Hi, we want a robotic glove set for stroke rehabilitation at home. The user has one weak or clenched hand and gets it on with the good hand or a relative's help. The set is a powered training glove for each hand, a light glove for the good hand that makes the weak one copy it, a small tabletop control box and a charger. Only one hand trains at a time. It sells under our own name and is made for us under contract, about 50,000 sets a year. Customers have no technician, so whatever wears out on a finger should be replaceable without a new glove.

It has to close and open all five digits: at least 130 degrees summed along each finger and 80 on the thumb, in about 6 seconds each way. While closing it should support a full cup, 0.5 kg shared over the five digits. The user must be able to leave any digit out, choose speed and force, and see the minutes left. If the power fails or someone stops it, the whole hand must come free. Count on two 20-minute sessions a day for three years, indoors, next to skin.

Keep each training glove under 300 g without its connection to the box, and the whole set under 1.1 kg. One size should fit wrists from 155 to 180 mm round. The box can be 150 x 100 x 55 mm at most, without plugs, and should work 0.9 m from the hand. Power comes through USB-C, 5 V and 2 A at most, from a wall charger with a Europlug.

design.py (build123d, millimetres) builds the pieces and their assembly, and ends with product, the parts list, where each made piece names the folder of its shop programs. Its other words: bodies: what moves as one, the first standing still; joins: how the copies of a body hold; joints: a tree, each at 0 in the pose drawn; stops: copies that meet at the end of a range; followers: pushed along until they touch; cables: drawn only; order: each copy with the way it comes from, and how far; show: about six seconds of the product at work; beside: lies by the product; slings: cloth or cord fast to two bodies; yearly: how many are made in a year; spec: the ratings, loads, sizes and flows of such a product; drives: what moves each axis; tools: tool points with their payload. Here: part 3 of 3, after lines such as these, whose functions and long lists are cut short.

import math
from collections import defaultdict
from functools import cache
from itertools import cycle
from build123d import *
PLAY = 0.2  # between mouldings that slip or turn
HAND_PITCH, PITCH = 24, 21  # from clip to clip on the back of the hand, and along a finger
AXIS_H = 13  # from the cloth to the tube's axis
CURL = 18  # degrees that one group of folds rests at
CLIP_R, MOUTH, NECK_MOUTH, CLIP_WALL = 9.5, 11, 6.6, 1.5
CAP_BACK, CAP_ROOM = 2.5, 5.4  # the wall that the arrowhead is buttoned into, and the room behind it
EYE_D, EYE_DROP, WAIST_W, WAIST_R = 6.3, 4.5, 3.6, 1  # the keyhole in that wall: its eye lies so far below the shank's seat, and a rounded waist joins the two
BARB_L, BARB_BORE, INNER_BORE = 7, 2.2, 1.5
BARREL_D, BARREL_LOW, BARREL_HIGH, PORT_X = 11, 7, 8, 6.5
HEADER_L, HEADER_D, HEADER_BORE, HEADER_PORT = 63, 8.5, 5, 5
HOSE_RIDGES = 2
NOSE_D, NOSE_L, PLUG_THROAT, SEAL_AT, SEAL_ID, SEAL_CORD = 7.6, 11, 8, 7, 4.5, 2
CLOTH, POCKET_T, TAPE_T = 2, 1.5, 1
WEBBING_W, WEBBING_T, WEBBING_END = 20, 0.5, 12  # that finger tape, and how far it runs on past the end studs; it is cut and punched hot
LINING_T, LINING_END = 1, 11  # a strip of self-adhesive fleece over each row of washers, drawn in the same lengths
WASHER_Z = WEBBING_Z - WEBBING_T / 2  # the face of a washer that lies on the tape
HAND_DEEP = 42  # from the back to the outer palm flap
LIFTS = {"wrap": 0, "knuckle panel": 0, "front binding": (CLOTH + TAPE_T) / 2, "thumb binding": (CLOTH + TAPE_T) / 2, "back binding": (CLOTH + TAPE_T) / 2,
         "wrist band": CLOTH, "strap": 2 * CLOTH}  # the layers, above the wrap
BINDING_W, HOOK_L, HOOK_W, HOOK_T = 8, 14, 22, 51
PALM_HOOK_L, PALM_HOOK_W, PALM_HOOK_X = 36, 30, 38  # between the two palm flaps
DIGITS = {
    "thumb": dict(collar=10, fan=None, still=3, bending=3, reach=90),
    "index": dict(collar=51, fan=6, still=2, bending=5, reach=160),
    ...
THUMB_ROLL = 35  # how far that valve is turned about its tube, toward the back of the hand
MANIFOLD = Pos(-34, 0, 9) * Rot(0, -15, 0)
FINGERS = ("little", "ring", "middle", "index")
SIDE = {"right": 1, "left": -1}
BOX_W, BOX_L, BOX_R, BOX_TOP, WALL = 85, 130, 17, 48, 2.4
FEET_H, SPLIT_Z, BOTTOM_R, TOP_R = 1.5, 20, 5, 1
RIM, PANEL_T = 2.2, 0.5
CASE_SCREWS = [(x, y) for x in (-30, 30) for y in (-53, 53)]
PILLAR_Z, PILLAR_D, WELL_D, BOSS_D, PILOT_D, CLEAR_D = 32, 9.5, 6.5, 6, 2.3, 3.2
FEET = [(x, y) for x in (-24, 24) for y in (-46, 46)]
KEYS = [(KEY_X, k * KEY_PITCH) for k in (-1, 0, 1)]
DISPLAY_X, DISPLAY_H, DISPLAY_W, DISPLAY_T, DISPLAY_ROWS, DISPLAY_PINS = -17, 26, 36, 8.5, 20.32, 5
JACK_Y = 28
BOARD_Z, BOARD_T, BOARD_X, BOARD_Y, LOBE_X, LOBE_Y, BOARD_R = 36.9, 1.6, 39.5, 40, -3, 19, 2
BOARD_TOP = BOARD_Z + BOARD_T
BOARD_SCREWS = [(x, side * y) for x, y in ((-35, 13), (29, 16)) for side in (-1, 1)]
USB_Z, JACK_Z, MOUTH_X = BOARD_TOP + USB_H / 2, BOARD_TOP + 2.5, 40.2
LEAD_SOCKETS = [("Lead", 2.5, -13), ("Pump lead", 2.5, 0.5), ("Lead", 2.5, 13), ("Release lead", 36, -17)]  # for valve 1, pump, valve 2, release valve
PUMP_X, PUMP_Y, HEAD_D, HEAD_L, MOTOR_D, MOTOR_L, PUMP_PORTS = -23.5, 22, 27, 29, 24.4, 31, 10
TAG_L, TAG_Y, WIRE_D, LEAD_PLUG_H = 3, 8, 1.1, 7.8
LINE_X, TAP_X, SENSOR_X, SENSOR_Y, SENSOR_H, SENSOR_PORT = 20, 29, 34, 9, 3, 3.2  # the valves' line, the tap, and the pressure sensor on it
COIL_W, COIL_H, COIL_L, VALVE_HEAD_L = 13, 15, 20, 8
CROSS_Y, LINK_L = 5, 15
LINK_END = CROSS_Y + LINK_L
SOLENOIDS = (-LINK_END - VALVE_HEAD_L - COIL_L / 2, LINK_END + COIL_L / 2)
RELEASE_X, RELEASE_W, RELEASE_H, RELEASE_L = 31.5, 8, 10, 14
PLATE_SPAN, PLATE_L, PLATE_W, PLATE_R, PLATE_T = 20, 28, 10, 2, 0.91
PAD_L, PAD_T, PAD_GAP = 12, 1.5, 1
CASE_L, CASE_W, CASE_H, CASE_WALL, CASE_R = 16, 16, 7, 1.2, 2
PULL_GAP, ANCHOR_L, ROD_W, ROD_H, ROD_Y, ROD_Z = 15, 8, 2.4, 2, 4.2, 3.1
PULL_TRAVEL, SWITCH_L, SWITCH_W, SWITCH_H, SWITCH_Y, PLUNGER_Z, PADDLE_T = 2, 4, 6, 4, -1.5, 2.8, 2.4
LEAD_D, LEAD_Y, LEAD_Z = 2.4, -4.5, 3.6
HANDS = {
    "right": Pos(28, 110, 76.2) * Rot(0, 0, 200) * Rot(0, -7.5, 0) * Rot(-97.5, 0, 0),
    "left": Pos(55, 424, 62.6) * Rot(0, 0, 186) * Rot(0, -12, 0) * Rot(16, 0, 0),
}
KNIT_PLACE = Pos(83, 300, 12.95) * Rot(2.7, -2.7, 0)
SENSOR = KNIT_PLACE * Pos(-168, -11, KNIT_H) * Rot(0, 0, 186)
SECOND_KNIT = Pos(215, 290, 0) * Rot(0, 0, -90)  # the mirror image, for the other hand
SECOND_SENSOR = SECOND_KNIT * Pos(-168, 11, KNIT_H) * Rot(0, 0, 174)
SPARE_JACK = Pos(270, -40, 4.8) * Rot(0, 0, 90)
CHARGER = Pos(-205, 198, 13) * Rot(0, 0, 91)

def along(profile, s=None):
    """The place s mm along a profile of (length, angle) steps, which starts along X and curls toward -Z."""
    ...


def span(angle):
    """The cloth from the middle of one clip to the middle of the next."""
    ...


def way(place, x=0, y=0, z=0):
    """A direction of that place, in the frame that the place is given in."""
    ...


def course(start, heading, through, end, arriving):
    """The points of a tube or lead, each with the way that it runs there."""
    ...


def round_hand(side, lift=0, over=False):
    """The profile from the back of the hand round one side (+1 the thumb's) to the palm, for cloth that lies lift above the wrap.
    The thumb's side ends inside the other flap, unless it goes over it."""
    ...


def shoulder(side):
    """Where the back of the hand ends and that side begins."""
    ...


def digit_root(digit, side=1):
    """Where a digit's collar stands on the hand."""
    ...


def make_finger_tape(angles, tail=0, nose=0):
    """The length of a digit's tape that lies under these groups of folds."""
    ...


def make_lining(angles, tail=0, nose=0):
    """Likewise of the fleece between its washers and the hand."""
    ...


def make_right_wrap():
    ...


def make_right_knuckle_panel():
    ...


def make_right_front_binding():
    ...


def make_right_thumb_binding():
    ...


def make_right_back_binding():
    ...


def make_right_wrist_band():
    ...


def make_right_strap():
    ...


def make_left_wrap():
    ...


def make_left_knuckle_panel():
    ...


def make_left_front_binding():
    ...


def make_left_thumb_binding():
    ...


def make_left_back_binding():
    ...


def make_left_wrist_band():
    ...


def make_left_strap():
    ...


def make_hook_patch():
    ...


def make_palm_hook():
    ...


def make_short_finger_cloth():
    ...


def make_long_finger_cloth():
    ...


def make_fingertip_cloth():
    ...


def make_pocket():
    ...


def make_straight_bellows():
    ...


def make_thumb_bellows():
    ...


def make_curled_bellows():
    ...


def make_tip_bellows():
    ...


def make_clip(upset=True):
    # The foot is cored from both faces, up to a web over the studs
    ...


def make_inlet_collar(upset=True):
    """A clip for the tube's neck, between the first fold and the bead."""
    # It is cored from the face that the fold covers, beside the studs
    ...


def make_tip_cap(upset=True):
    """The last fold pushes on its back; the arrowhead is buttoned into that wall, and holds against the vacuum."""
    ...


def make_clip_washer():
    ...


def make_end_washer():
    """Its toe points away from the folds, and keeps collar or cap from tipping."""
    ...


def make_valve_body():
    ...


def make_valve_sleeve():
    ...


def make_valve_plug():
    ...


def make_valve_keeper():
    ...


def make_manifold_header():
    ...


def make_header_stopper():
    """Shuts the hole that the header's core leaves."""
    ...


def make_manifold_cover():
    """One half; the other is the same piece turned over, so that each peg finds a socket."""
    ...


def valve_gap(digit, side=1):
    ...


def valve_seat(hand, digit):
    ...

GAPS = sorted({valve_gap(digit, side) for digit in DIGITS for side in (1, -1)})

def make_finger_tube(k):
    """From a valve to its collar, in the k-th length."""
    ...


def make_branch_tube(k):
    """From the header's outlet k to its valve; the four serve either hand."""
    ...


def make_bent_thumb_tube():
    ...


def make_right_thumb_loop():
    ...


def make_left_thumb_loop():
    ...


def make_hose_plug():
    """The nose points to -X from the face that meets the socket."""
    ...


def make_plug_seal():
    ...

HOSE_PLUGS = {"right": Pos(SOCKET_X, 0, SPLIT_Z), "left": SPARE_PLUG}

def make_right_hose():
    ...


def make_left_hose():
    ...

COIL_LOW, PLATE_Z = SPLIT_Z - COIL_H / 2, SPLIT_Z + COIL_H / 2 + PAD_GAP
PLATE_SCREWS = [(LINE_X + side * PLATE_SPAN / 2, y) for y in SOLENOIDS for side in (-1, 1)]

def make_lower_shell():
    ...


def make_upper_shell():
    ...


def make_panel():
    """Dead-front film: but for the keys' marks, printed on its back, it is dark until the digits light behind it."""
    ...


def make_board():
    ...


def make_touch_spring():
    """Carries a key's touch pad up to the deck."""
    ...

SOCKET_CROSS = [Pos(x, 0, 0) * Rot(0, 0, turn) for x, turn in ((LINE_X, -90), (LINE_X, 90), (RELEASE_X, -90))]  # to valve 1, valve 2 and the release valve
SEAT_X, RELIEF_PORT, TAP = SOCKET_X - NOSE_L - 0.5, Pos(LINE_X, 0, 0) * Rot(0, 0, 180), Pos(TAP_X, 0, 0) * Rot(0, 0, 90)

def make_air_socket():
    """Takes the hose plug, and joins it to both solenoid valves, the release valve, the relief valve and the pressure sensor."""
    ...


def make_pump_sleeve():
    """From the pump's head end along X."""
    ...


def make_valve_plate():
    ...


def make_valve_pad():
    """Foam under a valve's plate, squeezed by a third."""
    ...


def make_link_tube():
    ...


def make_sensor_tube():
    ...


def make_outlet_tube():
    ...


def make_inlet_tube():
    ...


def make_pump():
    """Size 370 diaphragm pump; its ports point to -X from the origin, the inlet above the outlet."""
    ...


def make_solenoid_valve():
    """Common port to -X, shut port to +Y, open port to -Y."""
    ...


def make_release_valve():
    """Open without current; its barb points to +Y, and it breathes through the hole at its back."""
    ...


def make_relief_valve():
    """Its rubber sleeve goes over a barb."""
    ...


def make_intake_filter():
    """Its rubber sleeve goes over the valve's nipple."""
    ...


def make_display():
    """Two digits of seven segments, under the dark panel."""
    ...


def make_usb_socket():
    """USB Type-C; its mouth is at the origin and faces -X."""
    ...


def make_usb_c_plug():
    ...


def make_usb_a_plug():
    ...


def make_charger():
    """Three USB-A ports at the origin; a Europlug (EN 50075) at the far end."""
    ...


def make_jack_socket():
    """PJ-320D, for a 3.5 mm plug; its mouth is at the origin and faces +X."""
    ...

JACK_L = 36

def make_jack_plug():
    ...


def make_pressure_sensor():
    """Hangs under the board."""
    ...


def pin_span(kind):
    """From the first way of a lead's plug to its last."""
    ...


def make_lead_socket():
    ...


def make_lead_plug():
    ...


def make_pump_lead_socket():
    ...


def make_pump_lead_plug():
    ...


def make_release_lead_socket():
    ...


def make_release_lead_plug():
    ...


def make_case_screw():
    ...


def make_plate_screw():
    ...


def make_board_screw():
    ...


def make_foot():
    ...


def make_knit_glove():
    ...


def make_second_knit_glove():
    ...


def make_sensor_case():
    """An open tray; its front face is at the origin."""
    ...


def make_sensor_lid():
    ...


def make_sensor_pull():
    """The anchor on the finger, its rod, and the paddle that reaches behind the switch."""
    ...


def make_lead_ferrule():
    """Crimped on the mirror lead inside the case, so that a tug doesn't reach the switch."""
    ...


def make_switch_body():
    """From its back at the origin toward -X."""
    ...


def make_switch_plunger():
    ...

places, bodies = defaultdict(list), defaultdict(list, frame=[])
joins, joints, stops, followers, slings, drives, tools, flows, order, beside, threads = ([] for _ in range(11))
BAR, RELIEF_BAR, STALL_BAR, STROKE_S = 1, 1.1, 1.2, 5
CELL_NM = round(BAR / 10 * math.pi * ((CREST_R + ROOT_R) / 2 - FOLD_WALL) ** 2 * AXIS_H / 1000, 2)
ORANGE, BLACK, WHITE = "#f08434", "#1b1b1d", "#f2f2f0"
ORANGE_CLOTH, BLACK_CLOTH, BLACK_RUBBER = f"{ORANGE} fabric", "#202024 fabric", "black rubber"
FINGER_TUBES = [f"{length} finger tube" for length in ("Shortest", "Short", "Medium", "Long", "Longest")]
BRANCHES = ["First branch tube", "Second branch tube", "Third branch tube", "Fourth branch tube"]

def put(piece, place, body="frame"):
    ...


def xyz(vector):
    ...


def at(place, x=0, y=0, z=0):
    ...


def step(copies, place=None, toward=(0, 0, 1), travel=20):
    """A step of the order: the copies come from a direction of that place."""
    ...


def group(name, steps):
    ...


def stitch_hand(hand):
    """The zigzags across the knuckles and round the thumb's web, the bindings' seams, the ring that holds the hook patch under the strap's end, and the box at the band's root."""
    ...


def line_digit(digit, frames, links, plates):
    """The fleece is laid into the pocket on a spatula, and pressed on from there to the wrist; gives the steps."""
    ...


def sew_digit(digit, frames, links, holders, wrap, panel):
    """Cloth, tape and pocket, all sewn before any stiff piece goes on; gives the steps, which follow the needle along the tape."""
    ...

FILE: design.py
def fit_digit(hand, digit, wrap, panel):
    """Gives the steps that sew one digit, those that fit its holders and bellows, those of its piping, and its valve."""
    size, name = DIGITS[digit], f"{hand} {digit}"
    still, count = size["still"], size["still"] + size["bending"]
    frames, links = [HANDS[hand] * digit_root(digit, SIDE[hand])], ["frame"] * (still + 1) + [f"{name} {k + 1}" for k in range(size["bending"])]
    for k in range(count):
        frames.append(frames[-1] * along(span(CURL * (k >= still))))

    # A snap press stakes each holder: its horn carries the washer into the glove or the pocket, and its ram holds the band on a mandrel
    holders, plates, fitting = [], [], []
    for k, (frame, link) in enumerate(zip(frames, links)):
        holders.append(put({0: "Inlet collar", count: "Tip cap"}.get(k, "Clip"), frame, link))
        plates.append(put("Clip washer" if 0 < k < count else "End washer", frame * Pos(0, 0, WASHER_Z) * Rot(0, 0, 0 if k else 180), link))
        joins.append([holders[-1], plates[-1], "stake"])
        fitting += [step(holders[-1], frame, travel=8), step(plates[-1], frame, (0, 0, -1), 3)]
    sewing = sew_digit(digit, frames, links, holders, wrap, panel)
    fitting += line_digit(digit, frames, links, plates)

    tube = [put("Thumb bellows" if digit == "thumb" else "Straight bellows", frames[0])]
    joins.extend([tube[0], holder, "snap"] for holder in holders[:still + 1])
    for k in range(still, count):
        tube.append(put("Curled bellows" if k + 1 < count else "Tip bellows", frames[k], links[k + 1]))
        joins.extend([tube[-1], holder, "snap"] for holder in holders[k:k + 2])
        joints.append({"name": links[k + 1], "type": "hinge", "on": links[k], "moves": links[k + 1], "at": at(frames[k] * along(span(CURL), PITCH / 2)), "axis": xyz(way(frames[k], y=1)),
                       "range": [-CURL, size["reach"] / size["bending"] - CURL], "flexes": tube[-1]})
        drives.append({"joint": links[k + 1], "by": [holders[k], tube[-1]], "rated": CELL_NM, "peak": round(CELL_NM * RELIEF_BAR / BAR, 2), "speed": round(size["reach"] / size["bending"] / STROKE_S)})
    tools.append({"on": holders[-1], "at": at(frames[-1]), "payload_kg": 0.1})  # a fifth of a full cup
    # The limp tube goes in dry, tip first: with the cloth folded back at the cap, its arrowhead through the keyhole's eye and up into the seat; then land after land and last the neck from the side.
    # A worn one is peeled out again, with the cloth folded back along its row of clips
    buttoned = {"put": tube[-1:], "path": [xyz(way(frames[-1], z=-EYE_DROP)), xyz(way(frames[-1], -CAP_BACK - CAP_ROOM))]}
    fitting += [buttoned, *[step(length, frames[0], (0, -1, 0), 2 * CLIP_R + 1) for length in tube[-2::-1]]]

    seat, handle, outlet = valve_seat(hand, digit), f"{name} valve", Pos(PORT_X, 0, 0)
    feed = put("Bent thumb tube", seat * outlet * Rot(-THUMB_ROLL, 0, 0)) if name == "right thumb" else put(FINGER_TUBES[GAPS.index(valve_gap(digit, SIDE[hand]))], seat * outlet)
    body, plug = put("Valve body", seat), put("Valve plug", seat, handle)
    sleeve, keeper = put("Valve sleeve", seat), put("Valve keeper", seat * Pos(0, 0, -BARREL_LOW - PLAY), handle)
    joins.extend([[feed, tube[0], "press"], [feed, body, "press"], [sleeve, body, "press"], [keeper, plug, "weld"]])  # ultrasonic
    joints.append({"name": handle, "type": "hinge", "on": "frame", "moves": handle, "at": at(seat), "axis": xyz(way(seat, z=-1)), "range": [0, 90], "holds_by": [sleeve, plug]})
    stops.extend({"joint": handle, "at": end, "between": [plug, body]} for end in (0, 90))
    if name == "right middle":  # all ten are piped alike
        flows.append({"of": "air", "bar": BAR, "in": at(seat, 1 - PORT_X - BARB_L), "out": at(frames[1], z=AXIS_H), "open": {handle: 0}, "shut": {handle: 90}, "bore": 2})
    valve = group(handle, [step(body), step(sleeve, seat), step(plug, seat, travel=25), step(keeper, seat, (0, 0, -1), 10)])
    return sewing, fitting, [step(feed, frames[0], (-1, 0, 0), 10), step(valve, seat, (-1, 0, 0), 20)], body


def fit_glove(hand):
    place, side, own = HANDS[hand], SIDE[hand], hand.capitalize()
    wrap, panel, front, thumb, back, band, strap = (put(f"{own} {piece}", place * Pos(0, 0, lift)) for piece, lift in LIFTS.items())
    hook = put("Hook patch", place * shoulder(-side) * Pos(0, 0, CLOTH) * along(round_hand(-1, CLOTH)[:-1]) * Pos(0, side * HOOK_T, 0))
    palm = put("Palm hook", place * Pos(PALM_HOOK_X, 0, CLOTH - HAND_DEEP))
    joins.extend([[palm, wrap, "sew"], [panel, wrap, "sew"], [front, wrap, "sew"], [thumb, wrap, "sew"], [back, wrap, "sew"], [band, wrap, "sew"], [strap, band, "sew"], [hook, strap, "sew"]])
    steps = [step(wrap), step(palm, place, (-1, 0, 0), 70), step(panel, place, (1, 0, 0), 30), step(front, place, (0, -side, -0.5)), step(thumb, place, (0, side, -1)), step(back, place, (0, -side * 0.5, -1)),
             step(band, place, (-1, 0, 0), 50), step(hook, place, (0, 0, -1)), step(strap, place, (0, -side, 0), 60)]
    stitch_hand(hand)
    fitted = {digit: fit_digit(hand, digit, wrap, panel) for digit in DIGITS}
    row = ["thumb", *FINGERS[::-side]]  # from +Y to -Y, so that each finger's clips still lie open when its tube goes in
    steps += [one for stage in range(3) for digit in row for one in fitted[digit][stage]]

    manifold = place * MANIFOLD
    header = put("Manifold header", manifold)
    stoppers = [put("Header stopper", manifold * Pos(0, end * HEADER_L / 2, 0) * Rot(end * 90, 0, 0)) for end in (-1, 1)]
    joins.extend([stopper, header, "weld"] for stopper in stoppers)  # ultrasonic
    branches = [put(piece, place) for piece in BRANCHES]
    for branch, digit in zip(branches, FINGERS[::side]):
        joins.extend([[branch, header, "press"], [branch, fitted[digit][-1], "press"]])
    loop, hose = put(f"{own} thumb loop", Location()), put(f"{own} hose", Location())
    plug, seal = put("Hose plug", HOSE_PLUGS[hand]), put("Plug seal", HOSE_PLUGS[hand] * Pos(-SEAL_AT, 0, 0) * Rot(0, 90, 0))
    covers = [put("Manifold cover", manifold * Rot(turn, 0, 0)) for turn in (0, 180)]
    joins.extend([[loop, header, "press"], [loop, fitted["thumb"][-1], "press"], [hose, header, "press"], [hose, plug, "press"], [seal, plug, "press"], [*covers, "weld"]])  # ultrasonic
    shut = group(f"{hand} header", [step(header), step(stoppers[0], manifold, (0, -1, 0), 10), step(stoppers[1], manifold, (0, 1, 0), 10)])
    sealed = group(f"{hand} hose plug", [step(plug), step(seal, HOSE_PLUGS[hand], (-1, 0, 0), 10)])
    # The covers are welded on the bench, round the header and its six tubes; only then are the tubes pushed onto the valves
    piped = group(f"{hand} manifold", [step(shut), *[step(branch, manifold, (1, 0, 0), 10) for branch in branches], *[step(tube, manifold, (-1, 0, 0), 10) for tube in (loop, hose)],
                                       step(covers[1], manifold, (0, 0, -1), 10), step(covers[0], manifold, travel=15)])
    steps.append(step(piped, place, (-1, 0, 0), BARB_L))
    if hand == "left":
        steps.append(step(sealed, HOSE_PLUGS[hand], (-1, 0, 0), 10))
    return group(f"{hand} glove", steps), wrap, seal, sealed


def fit_box(hose_plug):
    up, down, pump_place, line = Location(), Rot(180, 0, 0), Pos(PUMP_X, PUMP_Y, SPLIT_Z) * Rot(0, 0, -90), Pos(0, 0, SPLIT_Z)
    lower, upper, panel = put("Lower shell", up), put("Upper shell", up), put("Panel", Pos(0, 0, BOX_TOP - PANEL_T))
    pump, sleeve, socket = put("Pump", pump_place), put("Pump sleeve", pump_place), put("Air socket", line)
    valves = [put("Solenoid valve", line * Pos(LINE_X, y, 0)) for y in SOLENOIDS]
    release = put("Release valve", line * Pos(RELEASE_X, -LINK_END, 0))
    links = [put("Link tube", line * place * Pos(CROSS_Y, 0, 0)) for place in SOCKET_CROSS]
    outlet, inlet = put("Outlet tube", line), put("Inlet tube", line)
    relief, intake = put("Relief valve", line * RELIEF_PORT * Pos(CROSS_Y, 0, 0)), put("Intake filter", line * Pos(LINE_X, SOLENOIDS[1] + COIL_L / 2 + VALVE_HEAD_L, 0) * Rot(0, 0, 90))
    tap = put("Sensor tube", up)
    plates = [put("Valve plate", Pos(LINE_X, y, PLATE_Z)) for y in SOLENOIDS]
    pads = [put("Valve pad", Pos(LINE_X, y, PLATE_Z - PAD_T)) for y in SOLENOIDS]
    joins.extend([pad, plate, "glue"] for pad, plate in zip(pads, plates))  # self-adhesive
    clamps = [group(f"valve clamp {k}", [step(plate), step(pad, down)]) for k, (pad, plate) in enumerate(zip(pads, plates), 1)]
    board = put("Board", Pos(0, 0, BOARD_Z))
    usb, jack = put("USB socket", Pos(-MOUTH_X, 0, USB_Z)), put("Jack socket", Pos(MOUTH_X, JACK_Y, JACK_Z))
    above = [usb, jack, put("Display", Pos(DISPLAY_X, 0, BOARD_TOP)), *[put("Touch spring", Pos(x, y, BOARD_TOP)) for x, y in KEYS]]
    below = [put("Pressure sensor", Pos(SENSOR_X, SENSOR_Y, BOARD_Z)), *[put(f"{kind} socket", Pos(x, y, BOARD_Z)) for kind, x, y in LEAD_SOCKETS]]
    plugs = [put(f"{kind} plug", Pos(x, y, BOARD_Z)) for kind, x, y in LEAD_SOCKETS]
    feet = [put("Foot", Pos(x, y, FEET_H)) for x, y in FEET]
    pressed = [(sleeve, pump), (relief, socket), (intake, valves[1]), (tap, socket), (tap, below[0]), (outlet, pump), (outlet, valves[0]), (inlet, pump), (inlet, valves[1]),
               *zip(links, [*valves, release]), *[(link, socket) for link in links], *zip(plugs, below[1:])]
    joins.extend([[*pair, "press"] for pair in pressed] + [[part, board, "solder"] for part in above + below] + [[panel, upper, "glue"], [release, lower, "glue"]] + [[foot, lower, "glue"] for foot in feet])
    air = group("air unit", [step(socket), step(relief, up, (-1, 0, 0), 10), step(tap, up, (0, 1, 0), 10), step(links[::2], up, (0, -1, 0)), step(links[1], up, (0, 1, 0)),
                             step([valves[0], release], up, (0, -1, 0)), step(valves[1], up, (0, 1, 0)), step(intake, up, (0, 1, 0)), step([outlet, inlet], up, (-1, 0, 0), 10), step(pump, up, (0, -1, 0)), step(sleeve, up, (0, -1, 0), 70)])
    stuffed = group("stuffed board", [step(board), step(above, up), step(below, down)])
    lid = group("lid", [step(upper), step(stuffed, down, travel=40), step([put("Board screw", Pos(x, y, BOARD_Z) * down) for x, y in BOARD_SCREWS], down), step(plugs, down)])
    box = group("pump box", [step(lower), step(air, up, travel=50), *[step(clamp, up) for clamp in clamps], step([put("Plate screw", Pos(x, y, PLATE_Z + PLATE_T)) for x, y in PLATE_SCREWS], up), step(lid, up, travel=50),
                             step([put("Case screw", Pos(x, y, PILLAR_Z - WALL) * down) for x, y in CASE_SCREWS], down, travel=50), step(feet, down), step(panel, up),
                             {**step(hose_plug, up, (1, 0, 0)), "turn": {"at": at(line), "axis": [1, 0, 0], "angle": -90}}])
    return box, socket, usb, jack


def fit_mirror_glove(piece, place, sensor, name, moves=True):
    """Both gloves have the same sensor; the second's is drawn at rest."""
    seat = sensor * Pos(-CASE_WALL, SWITCH_Y, CASE_WALL)
    slider, button = (f"{name} pull", f"{name} switch") if moves else ("frame", "frame")
    glove, case, lid, switch = put(piece, place), put("Sensor case", sensor), put("Sensor lid", sensor * Pos(0, 0, CASE_H)), put("Switch body", seat)
    pull, plunger = put("Sensor pull", sensor, slider), put("Switch plunger", seat, button)
    ferrule = put("Lead ferrule", sensor * Pos(CASE_WALL - CASE_L, LEAD_Y, LEAD_Z))
    joins.extend([[case, glove, "sew"], [pull, glove, "sew"], [lid, case, "weld"], [switch, case, "glue"]])
    if moves:
        slings.append([glove, "frame", slider])
        joints.append({"name": slider, "type": "slide", "on": "frame", "moves": slider, "at": at(sensor, 0, ROD_Y, 4), "axis": xyz(way(sensor, 1)), "range": [0, PULL_TRAVEL], "holds_by": "hand"})  # the switch's spring returns it
        joints.append({"name": button, "type": "slide", "on": "frame", "moves": button, "at": at(seat, 0, 0, PLUNGER_Z), "axis": xyz(way(sensor, 1)), "range": [0, PULL_TRAVEL]})
        followers.append({"joint": button, "between": [plunger, pull], "toward": -1})
        stops.extend([{"joint": slider, "at": 0, "between": [pull, case]}, {"joint": slider, "at": PULL_TRAVEL, "between": [pull, switch]}])
    else:
        joins.append([plunger, switch, "snap"])  # as the switch is bought
    return group(f"{name} glove", [step(glove), *[step(part, sensor) for part in (case, [switch, plunger], ferrule, pull, lid)]]), glove


def fit_set():
    up = Location()
    (right, _, seal, hose_plug), (left, spare, _, _), (knit, glove) = fit_glove("right"), fit_glove("left"), fit_mirror_glove("Knit glove", KNIT_PLACE, SENSOR, "mirror")
    second, other = fit_mirror_glove("Second knit glove", SECOND_KNIT, SECOND_SENSOR, "second mirror", moves=False)
    box, socket, usb, jack = fit_box(hose_plug)
    charger, usb_a = put("Charger", CHARGER), put("USB-A plug", CHARGER)
    usb_c, jack_plug = put("USB-C plug", Pos(-MOUTH_X, 0, USB_Z)), put("Jack plug", Pos(MOUTH_X, JACK_Y, JACK_Z))
    spare_jack = put("Jack plug", SPARE_JACK)
    joins.extend([[usb_a, charger, "press"], [usb_c, usb, "press"], [jack_plug, jack, "press"], [seal, socket, "press"]])
    beside.extend([spare, glove, charger, other, spare_jack])
    order.extend([step(right), step(box, up, (-1, 0, 0), HOSE_RIDGES * BARB_L), step(left, up, travel=150), step(knit, up, travel=40), step(charger, up, travel=40), step(usb_a, CHARGER, (-1, 0, 0)),
                  step(usb_c, up, (-1, 0, 0)), step(jack_plug, up, (1, 0, 0)), step(second, up, travel=40), step(spare_jack, up, travel=40)])


fit_set()


def copies(piece, shape):
    return [place * shape for place in places[piece]]


if __name__ == "__main__":
    assembly = Compound(children=[
        *copies("Right wrap", make_right_wrap()),  # Right wrap

        *copies("Right knuckle panel", make_right_knuckle_panel()),  # Right knuckle panel
        *copies("Right front binding", make_right_front_binding()),  # Right front binding
        *copies("Right thumb binding", make_right_thumb_binding()),  # Right thumb binding
        *copies("Right back binding", make_right_back_binding()),  # Right back binding
        *copies("Right wrist band", make_right_wrist_band()),  # Right wrist band
        *copies("Right strap", make_right_strap()),  # Right strap
        *copies("Hook patch", make_hook_patch()),  # Hook patch
        *copies("Palm hook", make_palm_hook()),  # Palm hook
        *copies("Inlet collar", make_inlet_collar()),  # Inlet collar
        *copies("Clip", make_clip()),  # Clip
        *copies("Tip cap", make_tip_cap()),  # Tip cap
        *copies("Clip washer", make_clip_washer()),  # Clip washer
        *copies("End washer", make_end_washer()),  # End washer
        *copies("Straight bellows", make_straight_bellows()),  # Straight bellows
        *copies("Thumb bellows", make_thumb_bellows()),  # Thumb bellows
        *copies("Curled bellows", make_curled_bellows()),  # Curled bellows
        *copies("Tip bellows", make_tip_bellows()),  # Tip bellows
        *copies("Short finger cloth", make_short_finger_cloth()),  # Short finger cloth
        *copies("Long finger cloth", make_long_finger_cloth()),  # Long finger cloth
        *copies("Fingertip cloth", make_fingertip_cloth()),  # Fingertip cloth
        *copies("Straight tape", make_finger_tape([0] * DIGITS["index"]["still"], tail=WEBBING_END)),  # Straight tape
        *copies("Thumb tape", make_finger_tape([0] * DIGITS["thumb"]["still"], tail=WEBBING_END)),  # Thumb tape
        *copies("Short finger tape", make_finger_tape([CURL])),  # Short finger tape
        *copies("Long finger tape", make_finger_tape([CURL] * 2)),  # Long finger tape
        *copies("Fingertip tape", make_finger_tape([CURL], nose=WEBBING_END)),  # Fingertip tape
        *copies("Straight lining", make_lining([0] * DIGITS["index"]["still"], tail=LINING_END)),  # Straight lining
        *copies("Thumb lining", make_lining([0] * DIGITS["thumb"]["still"], tail=LINING_END)),  # Thumb lining
        *copies("Short finger lining", make_lining([CURL])),  # Short finger lining
        *copies("Long finger lining", make_lining([CURL] * 2)),  # Long finger lining
        *copies("Fingertip lining", make_lining([CURL], nose=LINING_END)),  # Fingertip lining
        *copies("Pocket", make_pocket()),  # Pocket
        *copies("Bent thumb tube", make_bent_thumb_tube()),  # Bent thumb tube
        *copies("Valve body", make_valve_body()),  # Valve body
        *copies("Valve plug", make_valve_plug()),  # Valve plug
        *copies("Valve sleeve", make_valve_sleeve()),  # Valve sleeve
        *copies("Valve keeper", make_valve_keeper()),  # Valve keeper
        *copies("Shortest finger tube", make_finger_tube(0)),  # Shortest finger tube
        *copies("Short finger tube", make_finger_tube(1)),  # Short finger tube
        *copies("Medium finger tube", make_finger_tube(2)),  # Medium finger tube
        *copies("Long finger tube", make_finger_tube(3)),  # Long finger tube
        *copies("Longest finger tube", make_finger_tube(4)),  # Longest finger tube
        *copies("Manifold header", make_manifold_header()),  # Manifold header
        *copies("Header stopper", make_header_stopper()),  # Header stopper
        *copies("First branch tube", make_branch_tube(0)),  # First branch tube
        *copies("Second branch tube", make_branch_tube(1)),  # Second branch tube
        *copies("Third branch tube", make_branch_tube(2)),  # Third branch tube
        *copies("Fourth branch tube", make_branch_tube(3)),  # Fourth branch tube
        *copies("Right thumb loop", make_right_thumb_loop()),  # Right thumb loop
        *copies("Right hose", make_right_hose()),  # Right hose
        *copies("Hose plug", make_hose_plug()),  # Hose plug
        *copies("Plug seal", make_plug_seal()),  # Plug seal
        *copies("Manifold cover", make_manifold_cover()),  # Manifold cover
        *copies("Left wrap", make_left_wrap()),  # Left wrap
        *copies("Left knuckle panel", make_left_knuckle_panel()),  # Left knuckle panel
        *copies("Left front binding", make_left_front_binding()),  # Left front binding
        *copies("Left thumb binding", make_left_thumb_binding()),  # Left thumb binding
        *copies("Left back binding", make_left_back_binding()),  # Left back binding
        *copies("Left wrist band", make_left_wrist_band()),  # Left wrist band
        *copies("Left strap", make_left_strap()),  # Left strap
        *copies("Left thumb loop", make_left_thumb_loop()),  # Left thumb loop
        *copies("Left hose", make_left_hose()),  # Left hose
        *copies("Knit glove", make_knit_glove()),  # Knit glove
        *copies("Second knit glove", make_second_knit_glove()),  # Second knit glove
        *copies("Sensor case", make_sensor_case()),  # Sensor case
        *copies("Sensor lid", make_sensor_lid()),  # Sensor lid
        *copies("Switch body", make_switch_body()),  # Switch body
        *copies("Sensor pull", make_sensor_pull()),  # Sensor pull
        *copies("Switch plunger", make_switch_plunger()),  # Switch plunger
        *copies("Lead ferrule", make_lead_ferrule()),  # Lead ferrule
        *copies("Lower shell", make_lower_shell()),  # Lower shell
        *copies("Upper shell", make_upper_shell()),  # Upper shell
        *copies("Panel", make_panel()),  # Panel
        *copies("Pump", make_pump()),  # Pump
        *copies("Pump sleeve", make_pump_sleeve()),  # Pump sleeve
        *copies("Air socket", make_air_socket()),  # Air socket
        *copies("Solenoid valve", make_solenoid_valve()),  # Solenoid valve
        *copies("Release valve", make_release_valve()),  # Release valve
        *copies("Link tube", make_link_tube()),  # Link tube
        *copies("Outlet tube", make_outlet_tube()),  # Outlet tube
        *copies("Inlet tube", make_inlet_tube()),  # Inlet tube
        *copies("Relief valve", make_relief_valve()),  # Relief valve
        *copies("Intake filter", make_intake_filter()),  # Intake filter
        *copies("Sensor tube", make_sensor_tube()),  # Sensor tube
        *copies("Valve plate", make_valve_plate()),  # Valve plate
        *copies("Valve pad", make_valve_pad()),  # Valve pad
        *copies("Board", make_board()),  # Board
        *copies("USB socket", make_usb_socket()),  # USB socket
        *copies("Jack socket", make_jack_socket()),  # Jack socket
        *copies("Display", make_display()),  # Display
        *copies("Touch spring", make_touch_spring()),  # Touch spring
        *copies("Pressure sensor", make_pressure_sensor()),  # Pressure sensor
        *copies("Lead socket", make_lead_socket()),  # Lead socket
        *copies("Lead plug", make_lead_plug()),  # Lead plug
        *copies("Pump lead socket", make_pump_lead_socket()),  # Pump lead socket
        *copies("Pump lead plug", make_pump_lead_plug()),  # Pump lead plug
        *copies("Release lead socket", make_release_lead_socket()),  # Release lead socket
        *copies("Release lead plug", make_release_lead_plug()),  # Release lead plug
        *copies("Foot", make_foot()),  # Foot
        *copies("Board screw", make_board_screw()),  # Board screw
        *copies("Plate screw", make_plate_screw()),  # Plate screw
        *copies("Case screw", make_case_screw()),  # Case screw
        *copies("Charger", make_charger()),  # Charger
        *copies("USB-A plug", make_usb_a_plug()),  # USB-A plug
        *copies("USB-C plug", make_usb_c_plug()),  # USB-C plug
        *copies("Jack plug", make_jack_plug()),  # Jack plug
    ])


def made(piece, material, finish, **more):
    return {piece: {"folder": piece.lower().replace(" ", "_"), "material": material, "finish": finish, **more}}


def bought(piece, name, material, finish, grams=None, **more):
    return {piece: {"bought": name, "material": material, "finish": finish, **({"grams": grams} if grams else {}), **more}}


def lead(d, finish, *route):
    return {"d": d, "finish": finish, "through": [["frame", xyz(point), xyz(toward)] for point, toward in course(*route)]}


def curl(hand, share, digits):
    """The joint values at which these digits are that share of the way from straight to a fist."""
    return {f"{hand} {digit} {k + 1}": round(share * DIGITS[digit]["reach"] / DIGITS[digit]["bending"] - CURL, 1) for digit in digits for k in range(DIGITS[digit]["bending"])}


OPEN = {**curl("right", 1 / 3, ["thumb"]), **curl("right", 0.1, list(DIGITS)[1:]), "mirror pull": 0}
PINCH = {**curl("right", 0.7, ["thumb"]), **curl("right", 0.55, ["index"]), "mirror pull": PULL_TRAVEL}

USB_ROUTE = [(-94, 0, 28), (-122, -6, 10), (-142, 4, 2), (-141, 28, 2), (-125, 62, 2), (-144, 90, 2), (-186, 107, 2), (-213, 111, 2), (-231, 95, 2), (-237, 71, 2), (-250, 52, 2), (-262, 58, 2), (-254, 76, 2),
             (-240, 94, 4), (-217, 113, 7), (-212, 137, 5)]
MIRROR_ROUTE = [(102, 32, 27), (113, 62, 8), (108, 100, 3), (112, 146, 2), (125, 158, 2), (138, 146, 2), (140, 100, 2), (131, 54, 2), (162, 76, 3), (182, 100, 12), (176, 127, 12), (155, 148, 12), (147, 175, 9), (156, 205, 3), (151, 221, 2), (130, 218, 6), (98, 214, 13), (60, 203, 2), (40, 219, 2),
                (36, 250, 2), (44, 246, 12), (74, 229, 13), (95, 244, 12), (90, 274, 2), (72, 325, 2), (70, 356, 4), (69, 353, 22), (68, 318, 24), (67, 280, 24), (45, 258, 24), (19, 267, 23), (-9, 291, 23), (-39, 298, 23)]
SECOND_ROUTE = [(270, 30, 3), (270, 225, 2), (266, 250, 2), (256, 254, 2), (246, 250, 2), (242, 225, 2), (242, -15, 2), (238, -40, 2), (228, -44, 2), (218, -40, 2), (214, -15, 2), (214, 205, 2), (214, 235, 2),
                (215, 265, 6), (217, 285, 12), (220, 310, 12), (222, 350, 12), (227, 405, 12)]

# Supply: one rail, 5 V at 2 A from the charger, through the USB lead to J1 and a 1.5 A resettable fuse.
#   pump, 0.45 A (1.2 A at start): Q2, through the three-way socket J4; force sets the pressure at which it stops. Its own resettable fuse, against a short, holds 0.75 A (0.6 A in a box at 50 C)
#     a stalled pump moves no air: if the pressure sensor reads no change for two seconds of running, the controller turns Q2 off, and ends the session if that happens twice in a row
#   solenoid valves, 0.22 A each: Q1, through the two-way sockets J3 and J5; on closes the hand, off opens it
#   release valve, 0.08 A: Q3, through the four-way socket J10; it is held shut only while a session runs
#   pressure sensor, display and the three touch keys: on the board, to the controller U1
#   mirror switch: the black lead to the jack J2
#   stop: the power key, the timer, the watchdog or a pulled lead turns all three transistors off; the release valve then opens the hose to the room, from pressure or from vacuum
cables = [
    *threads,
    lead(3.6, "white rubber", (-MOUTH_X - 26, 0, USB_Z), (-1, 0, 0), USB_ROUTE, at(CHARGER, -26), way(CHARGER, 1)),
    lead(LEAD_D, BLACK_RUBBER, (MOUTH_X + JACK_L, JACK_Y, JACK_Z), (1, 0, 0), [*MIRROR_ROUTE, *[at(SENSOR, x - CASE_L, LEAD_Y, LEAD_Z) for x in (-5, 2)]],
         at(SENSOR, -CASE_WALL - SWITCH_L / 2, SWITCH_Y - SWITCH_W / 2 - 1, LEAD_Z), way(SENSOR, 1)),
    lead(LEAD_D, BLACK_RUBBER, at(SPARE_JACK, JACK_L), way(SPARE_JACK, 1), [*SECOND_ROUTE, *[at(SECOND_SENSOR, x - CASE_L, LEAD_Y, LEAD_Z) for x in (-5, 2)]],
         at(SECOND_SENSOR, -CASE_WALL - SWITCH_L / 2, SWITCH_Y - SWITCH_W / 2 - 1, LEAD_Z), way(SECOND_SENSOR, 1)),
]
# Red and black leads from the pump's tags and the valves' coils to their plugs, with slack enough to raise the lid 50 mm
for pole, colour in ((-1, "red rubber"), (1, BLACK_RUBBER)):
    first, middle, last, fourth = ((x, y + pole * pin_span(kind) / 2, BOARD_Z - LEAD_PLUG_H) for kind, x, y in LEAD_SOCKETS)
    tag, coil, apart = (PUMP_X - pole * TAG_Y, PUMP_Y - HEAD_L - MOTOR_L - TAG_L, SPLIT_Z), LINE_X - COIL_W / 2 + 0.6, 0.7 * pole
    cables += [lead(WIRE_D, colour, tag, (0, -1, 0), [(tag[0] + 5, -46, 21 + apart), (-8 + apart, -57, 23), (-1 + apart, -52, 27 + apart), (-4 - pole, -30, 26.5), (-4 - pole, -14, 26), (-1.5, middle[1] - 2, 25.6)], middle, (0, 0, 1)),
               lead(WIRE_D, colour, (coil, SOLENOIDS[0] + 6 + apart, SPLIT_Z), (-1, 0, 0),
                    [(4 - apart, -35, 14), (2 - apart, -48, 9), (3 - apart, -58, 15), (3.5 - apart, -48, 23), (3 - apart, -30, 26.5), (2.5 - apart, pole - 19, 25)], first, (0, 0, 1)),
               lead(WIRE_D, colour, (coil, SOLENOIDS[1] - 6 - apart, SPLIT_Z), (-1, 0, 0),
                    [(6 - apart, 25, 24), (4 - apart, 35, 31), (2, 52 - apart, 31), (-8 + apart, 48, 31), (-3 + apart, 32, 27), (1 + apart, pole + 19, 24.5)], last, (0, 0, 1)),
               lead(WIRE_D, colour, (RELEASE_X + RELEASE_W / 2, -LINK_END - RELEASE_L + 5 + apart, SPLIT_Z), (1, 0, 0),
                    [(38.5, apart - 31, 15), (37.5 + apart, -38, 8), (37.5 + apart, -47, 15), (37.5 + apart, -42, 25), (38 + apart, -30, 26), (37.5 + apart, fourth[1] - 5, 24.5)], fourth, (0, 0, 1))]

FINGER_BELLOWS = "one-piece blown TPU finger bellows 19 mm, 6 or 7 groups of folds, one a digit, +150 / -80 kPa"
FINGER_TAPE = "polyester webbing 20 x 0.5, 800 N, by the metre, one uncut length of 155 to 175 a digit"
FINGER_LINING = "self-adhesive fleece padding 17 x 1, by the metre, one uncut length a digit"

product = {
    "name": "Pneumatic hand rehabilitation glove set",
    "yearly": 50000,
    "pieces": {
        **{name: one for hand in ("Right", "Left") for piece, finish in (("wrap", BLACK_CLOTH), ("knuckle panel", ORANGE_CLOTH), ("front binding", "#2c2c30 fabric"), ("thumb binding", "#2c2c30 fabric"),
                                                                         ("back binding", "#2c2c30 fabric"), ("wrist band", ORANGE_CLOTH), ("strap", ORANGE_CLOTH)) for name, one in made(f"{hand} {piece}", "fabric", finish).items()},
        **made("Hook patch", "fabric", BLACK_CLOTH),
        **made("Palm hook", "fabric", BLACK_CLOTH),
        **made("Short finger cloth", "fabric", ORANGE_CLOTH),
        **made("Long finger cloth", "fabric", ORANGE_CLOTH),
        **made("Fingertip cloth", "fabric", ORANGE_CLOTH),
        **made("Pocket", "fabric", ORANGE_CLOTH),
        **{name: one for part in ("Straight", "Thumb", "Short finger", "Long finger", "Fingertip") for strip, sold_as in (("tape", FINGER_TAPE), ("lining", FINGER_LINING))
           for name, one in bought(f"{part} {strip}", sold_as, "fabric", BLACK_CLOTH).items()},
        **{name: one for part in ("Straight", "Thumb", "Curled", "Tip") for name, one in bought(f"{part} bellows", FINGER_BELLOWS, "TPU", f"{BLACK} plastic", flexible=True).items()},
        **made("Clip", "PA6", "#2a2a2e plastic", set=True),
        **made("Inlet collar", "PA6", "#2a2a2e plastic", set=True),
        **made("Tip cap", "PA6", "#2a2a2e plastic", set=True),
        **made("Clip washer", "PA6", "#2a2a2e plastic"),
        **made("End washer", "PA6", "#2a2a2e plastic"),
        **made("Valve body", "acetal (POM)", f"{WHITE} plastic"),
        **made("Valve sleeve", "rubber NBR", BLACK_RUBBER),
        **made("Valve plug", "acetal (POM)", f"{WHITE} plastic"),
        **made("Valve keeper", "acetal (POM)", f"{WHITE} plastic"),
        **made("Manifold header", "ABS", f"{WHITE} plastic"),
        **made("Header stopper", "ABS", f"{WHITE} plastic"),
        **made("Manifold cover", "ABS", "#f58a28 plastic"),
        **made("Hose plug", "acetal (POM)", f"{BLACK} plastic"),
        **{name: one for piece in FINGER_TUBES for name, one in made(piece, "silicone", BLACK_RUBBER).items()},
        **made("Lower shell", "ABS", f"{WHITE} plastic"),
        **made("Upper shell", "ABS", f"{WHITE} plastic"),
        **made("Panel", "PC", "#3d4148 plastic"),
        **made("Board", "FR4", "green"),
        **made("Touch spring", "spring steel", "tin"),
        **made("Air socket", "acetal (POM)", f"{BLACK} plastic"),
        **made("Pump sleeve", "rubber EPDM", BLACK_RUBBER),
        **made("Valve plate", "galvanised steel DX51D", "zinc steel"),
        **made("Link tube", "silicone", "white rubber"),
        **made("Valve pad", "foam", "black foam"),
        **made("Sensor case", "ABS", "#2a2a2e plastic"),
        **made("Sensor lid", "ABS", "#2a2a2e plastic"),
        **made("Sensor pull", "acetal (POM)", "#2a2a2e plastic"),
        **{name: one for piece in (*BRANCHES, "Bent thumb tube", "Right thumb loop", "Left thumb loop") for name, one in bought(piece, "silicone tube 4 x 8, by the metre", "silicone", BLACK_RUBBER).items()},
        **bought("Right hose", "silicone hose 4 x 9, by the metre", "silicone", BLACK_RUBBER),
        **bought("Left hose", "silicone hose 4 x 9, by the metre", "silicone", BLACK_RUBBER),
        **bought("Outlet tube", "silicone tube 3 x 6, by the metre", "silicone", "white rubber"),
        **bought("Inlet tube", "silicone tube 3 x 6, by the metre", "silicone", "white rubber"),
        **bought("Sensor tube", "silicone tube 2.5 x 4.5, by the metre", "silicone", "white rubber"),
        **bought("Lead ferrule", "crimp sleeve for a 2.4 mm lead", "aluminium 1050-H14", "aluminium"),
        "Plug seal": {"bought": f"ORING {SEAL_ID}x{SEAL_CORD}"},
        **bought("Pump", "diaphragm air pump 370, 5 V 2.3 W, 3 L/min, +120 / -60 kPa", "steel", "zinc steel", 60),
        **bought("Solenoid valve", "solenoid air valve 3/2, 5 V 1.1 W", "steel", "zinc steel", 16),
        **bought("Release valve", "solenoid air release valve 2/2, normally open, 5 V 0.4 W", "steel", "zinc steel", 5),
        **bought("Relief valve", "miniature relief valve 110 kPa, push-on", "silicone", "blue rubber", 1),
        **bought("Intake filter", "push-on air filter 4 mm", "silicone", "grey rubber", 1),
        **bought("Display", "LED display module 36 x 26 x 8.5, 2 digits, common cathode, surface mount, 5 V 0.3 W", "PC", "black plastic", 7),
        **bought("Pressure sensor", "pressure sensor XGZP6859A, -100 to 200 kPa, 5 V", "PBT-GF30", "black plastic", 0.5),
        **bought("USB socket", "USB Type-C receptacle, 6 pins, 5 V 3 A", "stainless steel 304", "stainless steel", 0.4),
        **bought("Jack socket", "3.5 mm jack socket PJ-320D", "PA6", "black plastic", 0.6),
        **bought("Lead socket", "JST B2B-PH-K connector, 2 A", "PA6", "white plastic", 0.2),
        **bought("Lead plug", "JST PHR-2 connector plug, 2 A", "PA6", "white plastic", 0.2),
        **bought("Pump lead socket", "JST B3B-PH-K connector, 2 A", "PA6", "white plastic", 0.25),
        **bought("Pump lead plug", "JST PHR-3 connector plug, 2 A", "PA6", "white plastic", 0.25),
        **bought("Release lead socket", "JST B4B-PH-K connector, 2 A", "PA6", "white plastic", 0.3),
        **bought("Release lead plug", "JST PHR-4 connector plug, 2 A", "PA6", "white plastic", 0.3),
        **bought("USB-C plug", "USB-C plug of a USB lead, 5 V 2 A", "PVC", f"{WHITE} plastic", 3),
        **bought("USB-A plug", "USB-A plug of a USB lead, 5 V 2 A", "PVC", f"{WHITE} plastic", 5),
        **bought("Jack plug", "3.5 mm jack plug of a two-core lead", "PVC", f"{BLACK} plastic", 4),
        **bought("Charger", "USB wall charger, three ports, 5 V 2 A", "PC", f"{WHITE} plastic", 48),
        **bought("Knit glove", "knitted polyester glove, size M", "fabric", BLACK_CLOTH, 22),
        **bought("Second knit glove", "knitted polyester glove, size M", "fabric", BLACK_CLOTH, 22),
        **bought("Switch body", "detector switch 4 x 6, 2 mm travel, 5 V 0.1 A", "PA6", "black plastic", 0.2),
        **bought("Switch plunger", "detector switch 4 x 6, 2 mm travel, 5 V 0.1 A", "PA6", "white plastic", 0.02),
        "Case screw": {"bought": "TAPPING 2.9x13"},
        "Plate screw": {"bought": "TAPPING 2.9x9.5"},
        "Board screw": {"bought": "TAPPING 2.2x6.5"},
        "Foot": {"bought": f"FOOT 10x{FEET_H}"},
    },
    "bodies": bodies,
    "joins": joins,
    "joints": joints,
    "stops": stops,
    "followers": followers,
    "slings": slings,
    "drives": drives,
    "tools": tools,
    "cables": cables,
    "order": order,
    "beside": beside,
    "show": [
        {"move": OPEN, "seconds": 1},
        {"move": {**PINCH, **curl("right", 0.9, ["middle", "ring", "little"])}, "seconds": 1.5},
        {"move": OPEN, "seconds": 1.5},
        {"move": {f"right {digit} valve": 90 for digit in ("middle", "ring", "little")}, "seconds": 0.6},
        {"move": PINCH, "seconds": 1.5},
    ],
    "spec": {"grams": 915, "volts": 5, "watts": 5, "flows": flows,
             "loads": [{"in": copy, "bar": STALL_BAR} for copy in ("Air socket-1", "Manifold header-1", "Valve body-1", "Straight bellows-1")]},
}
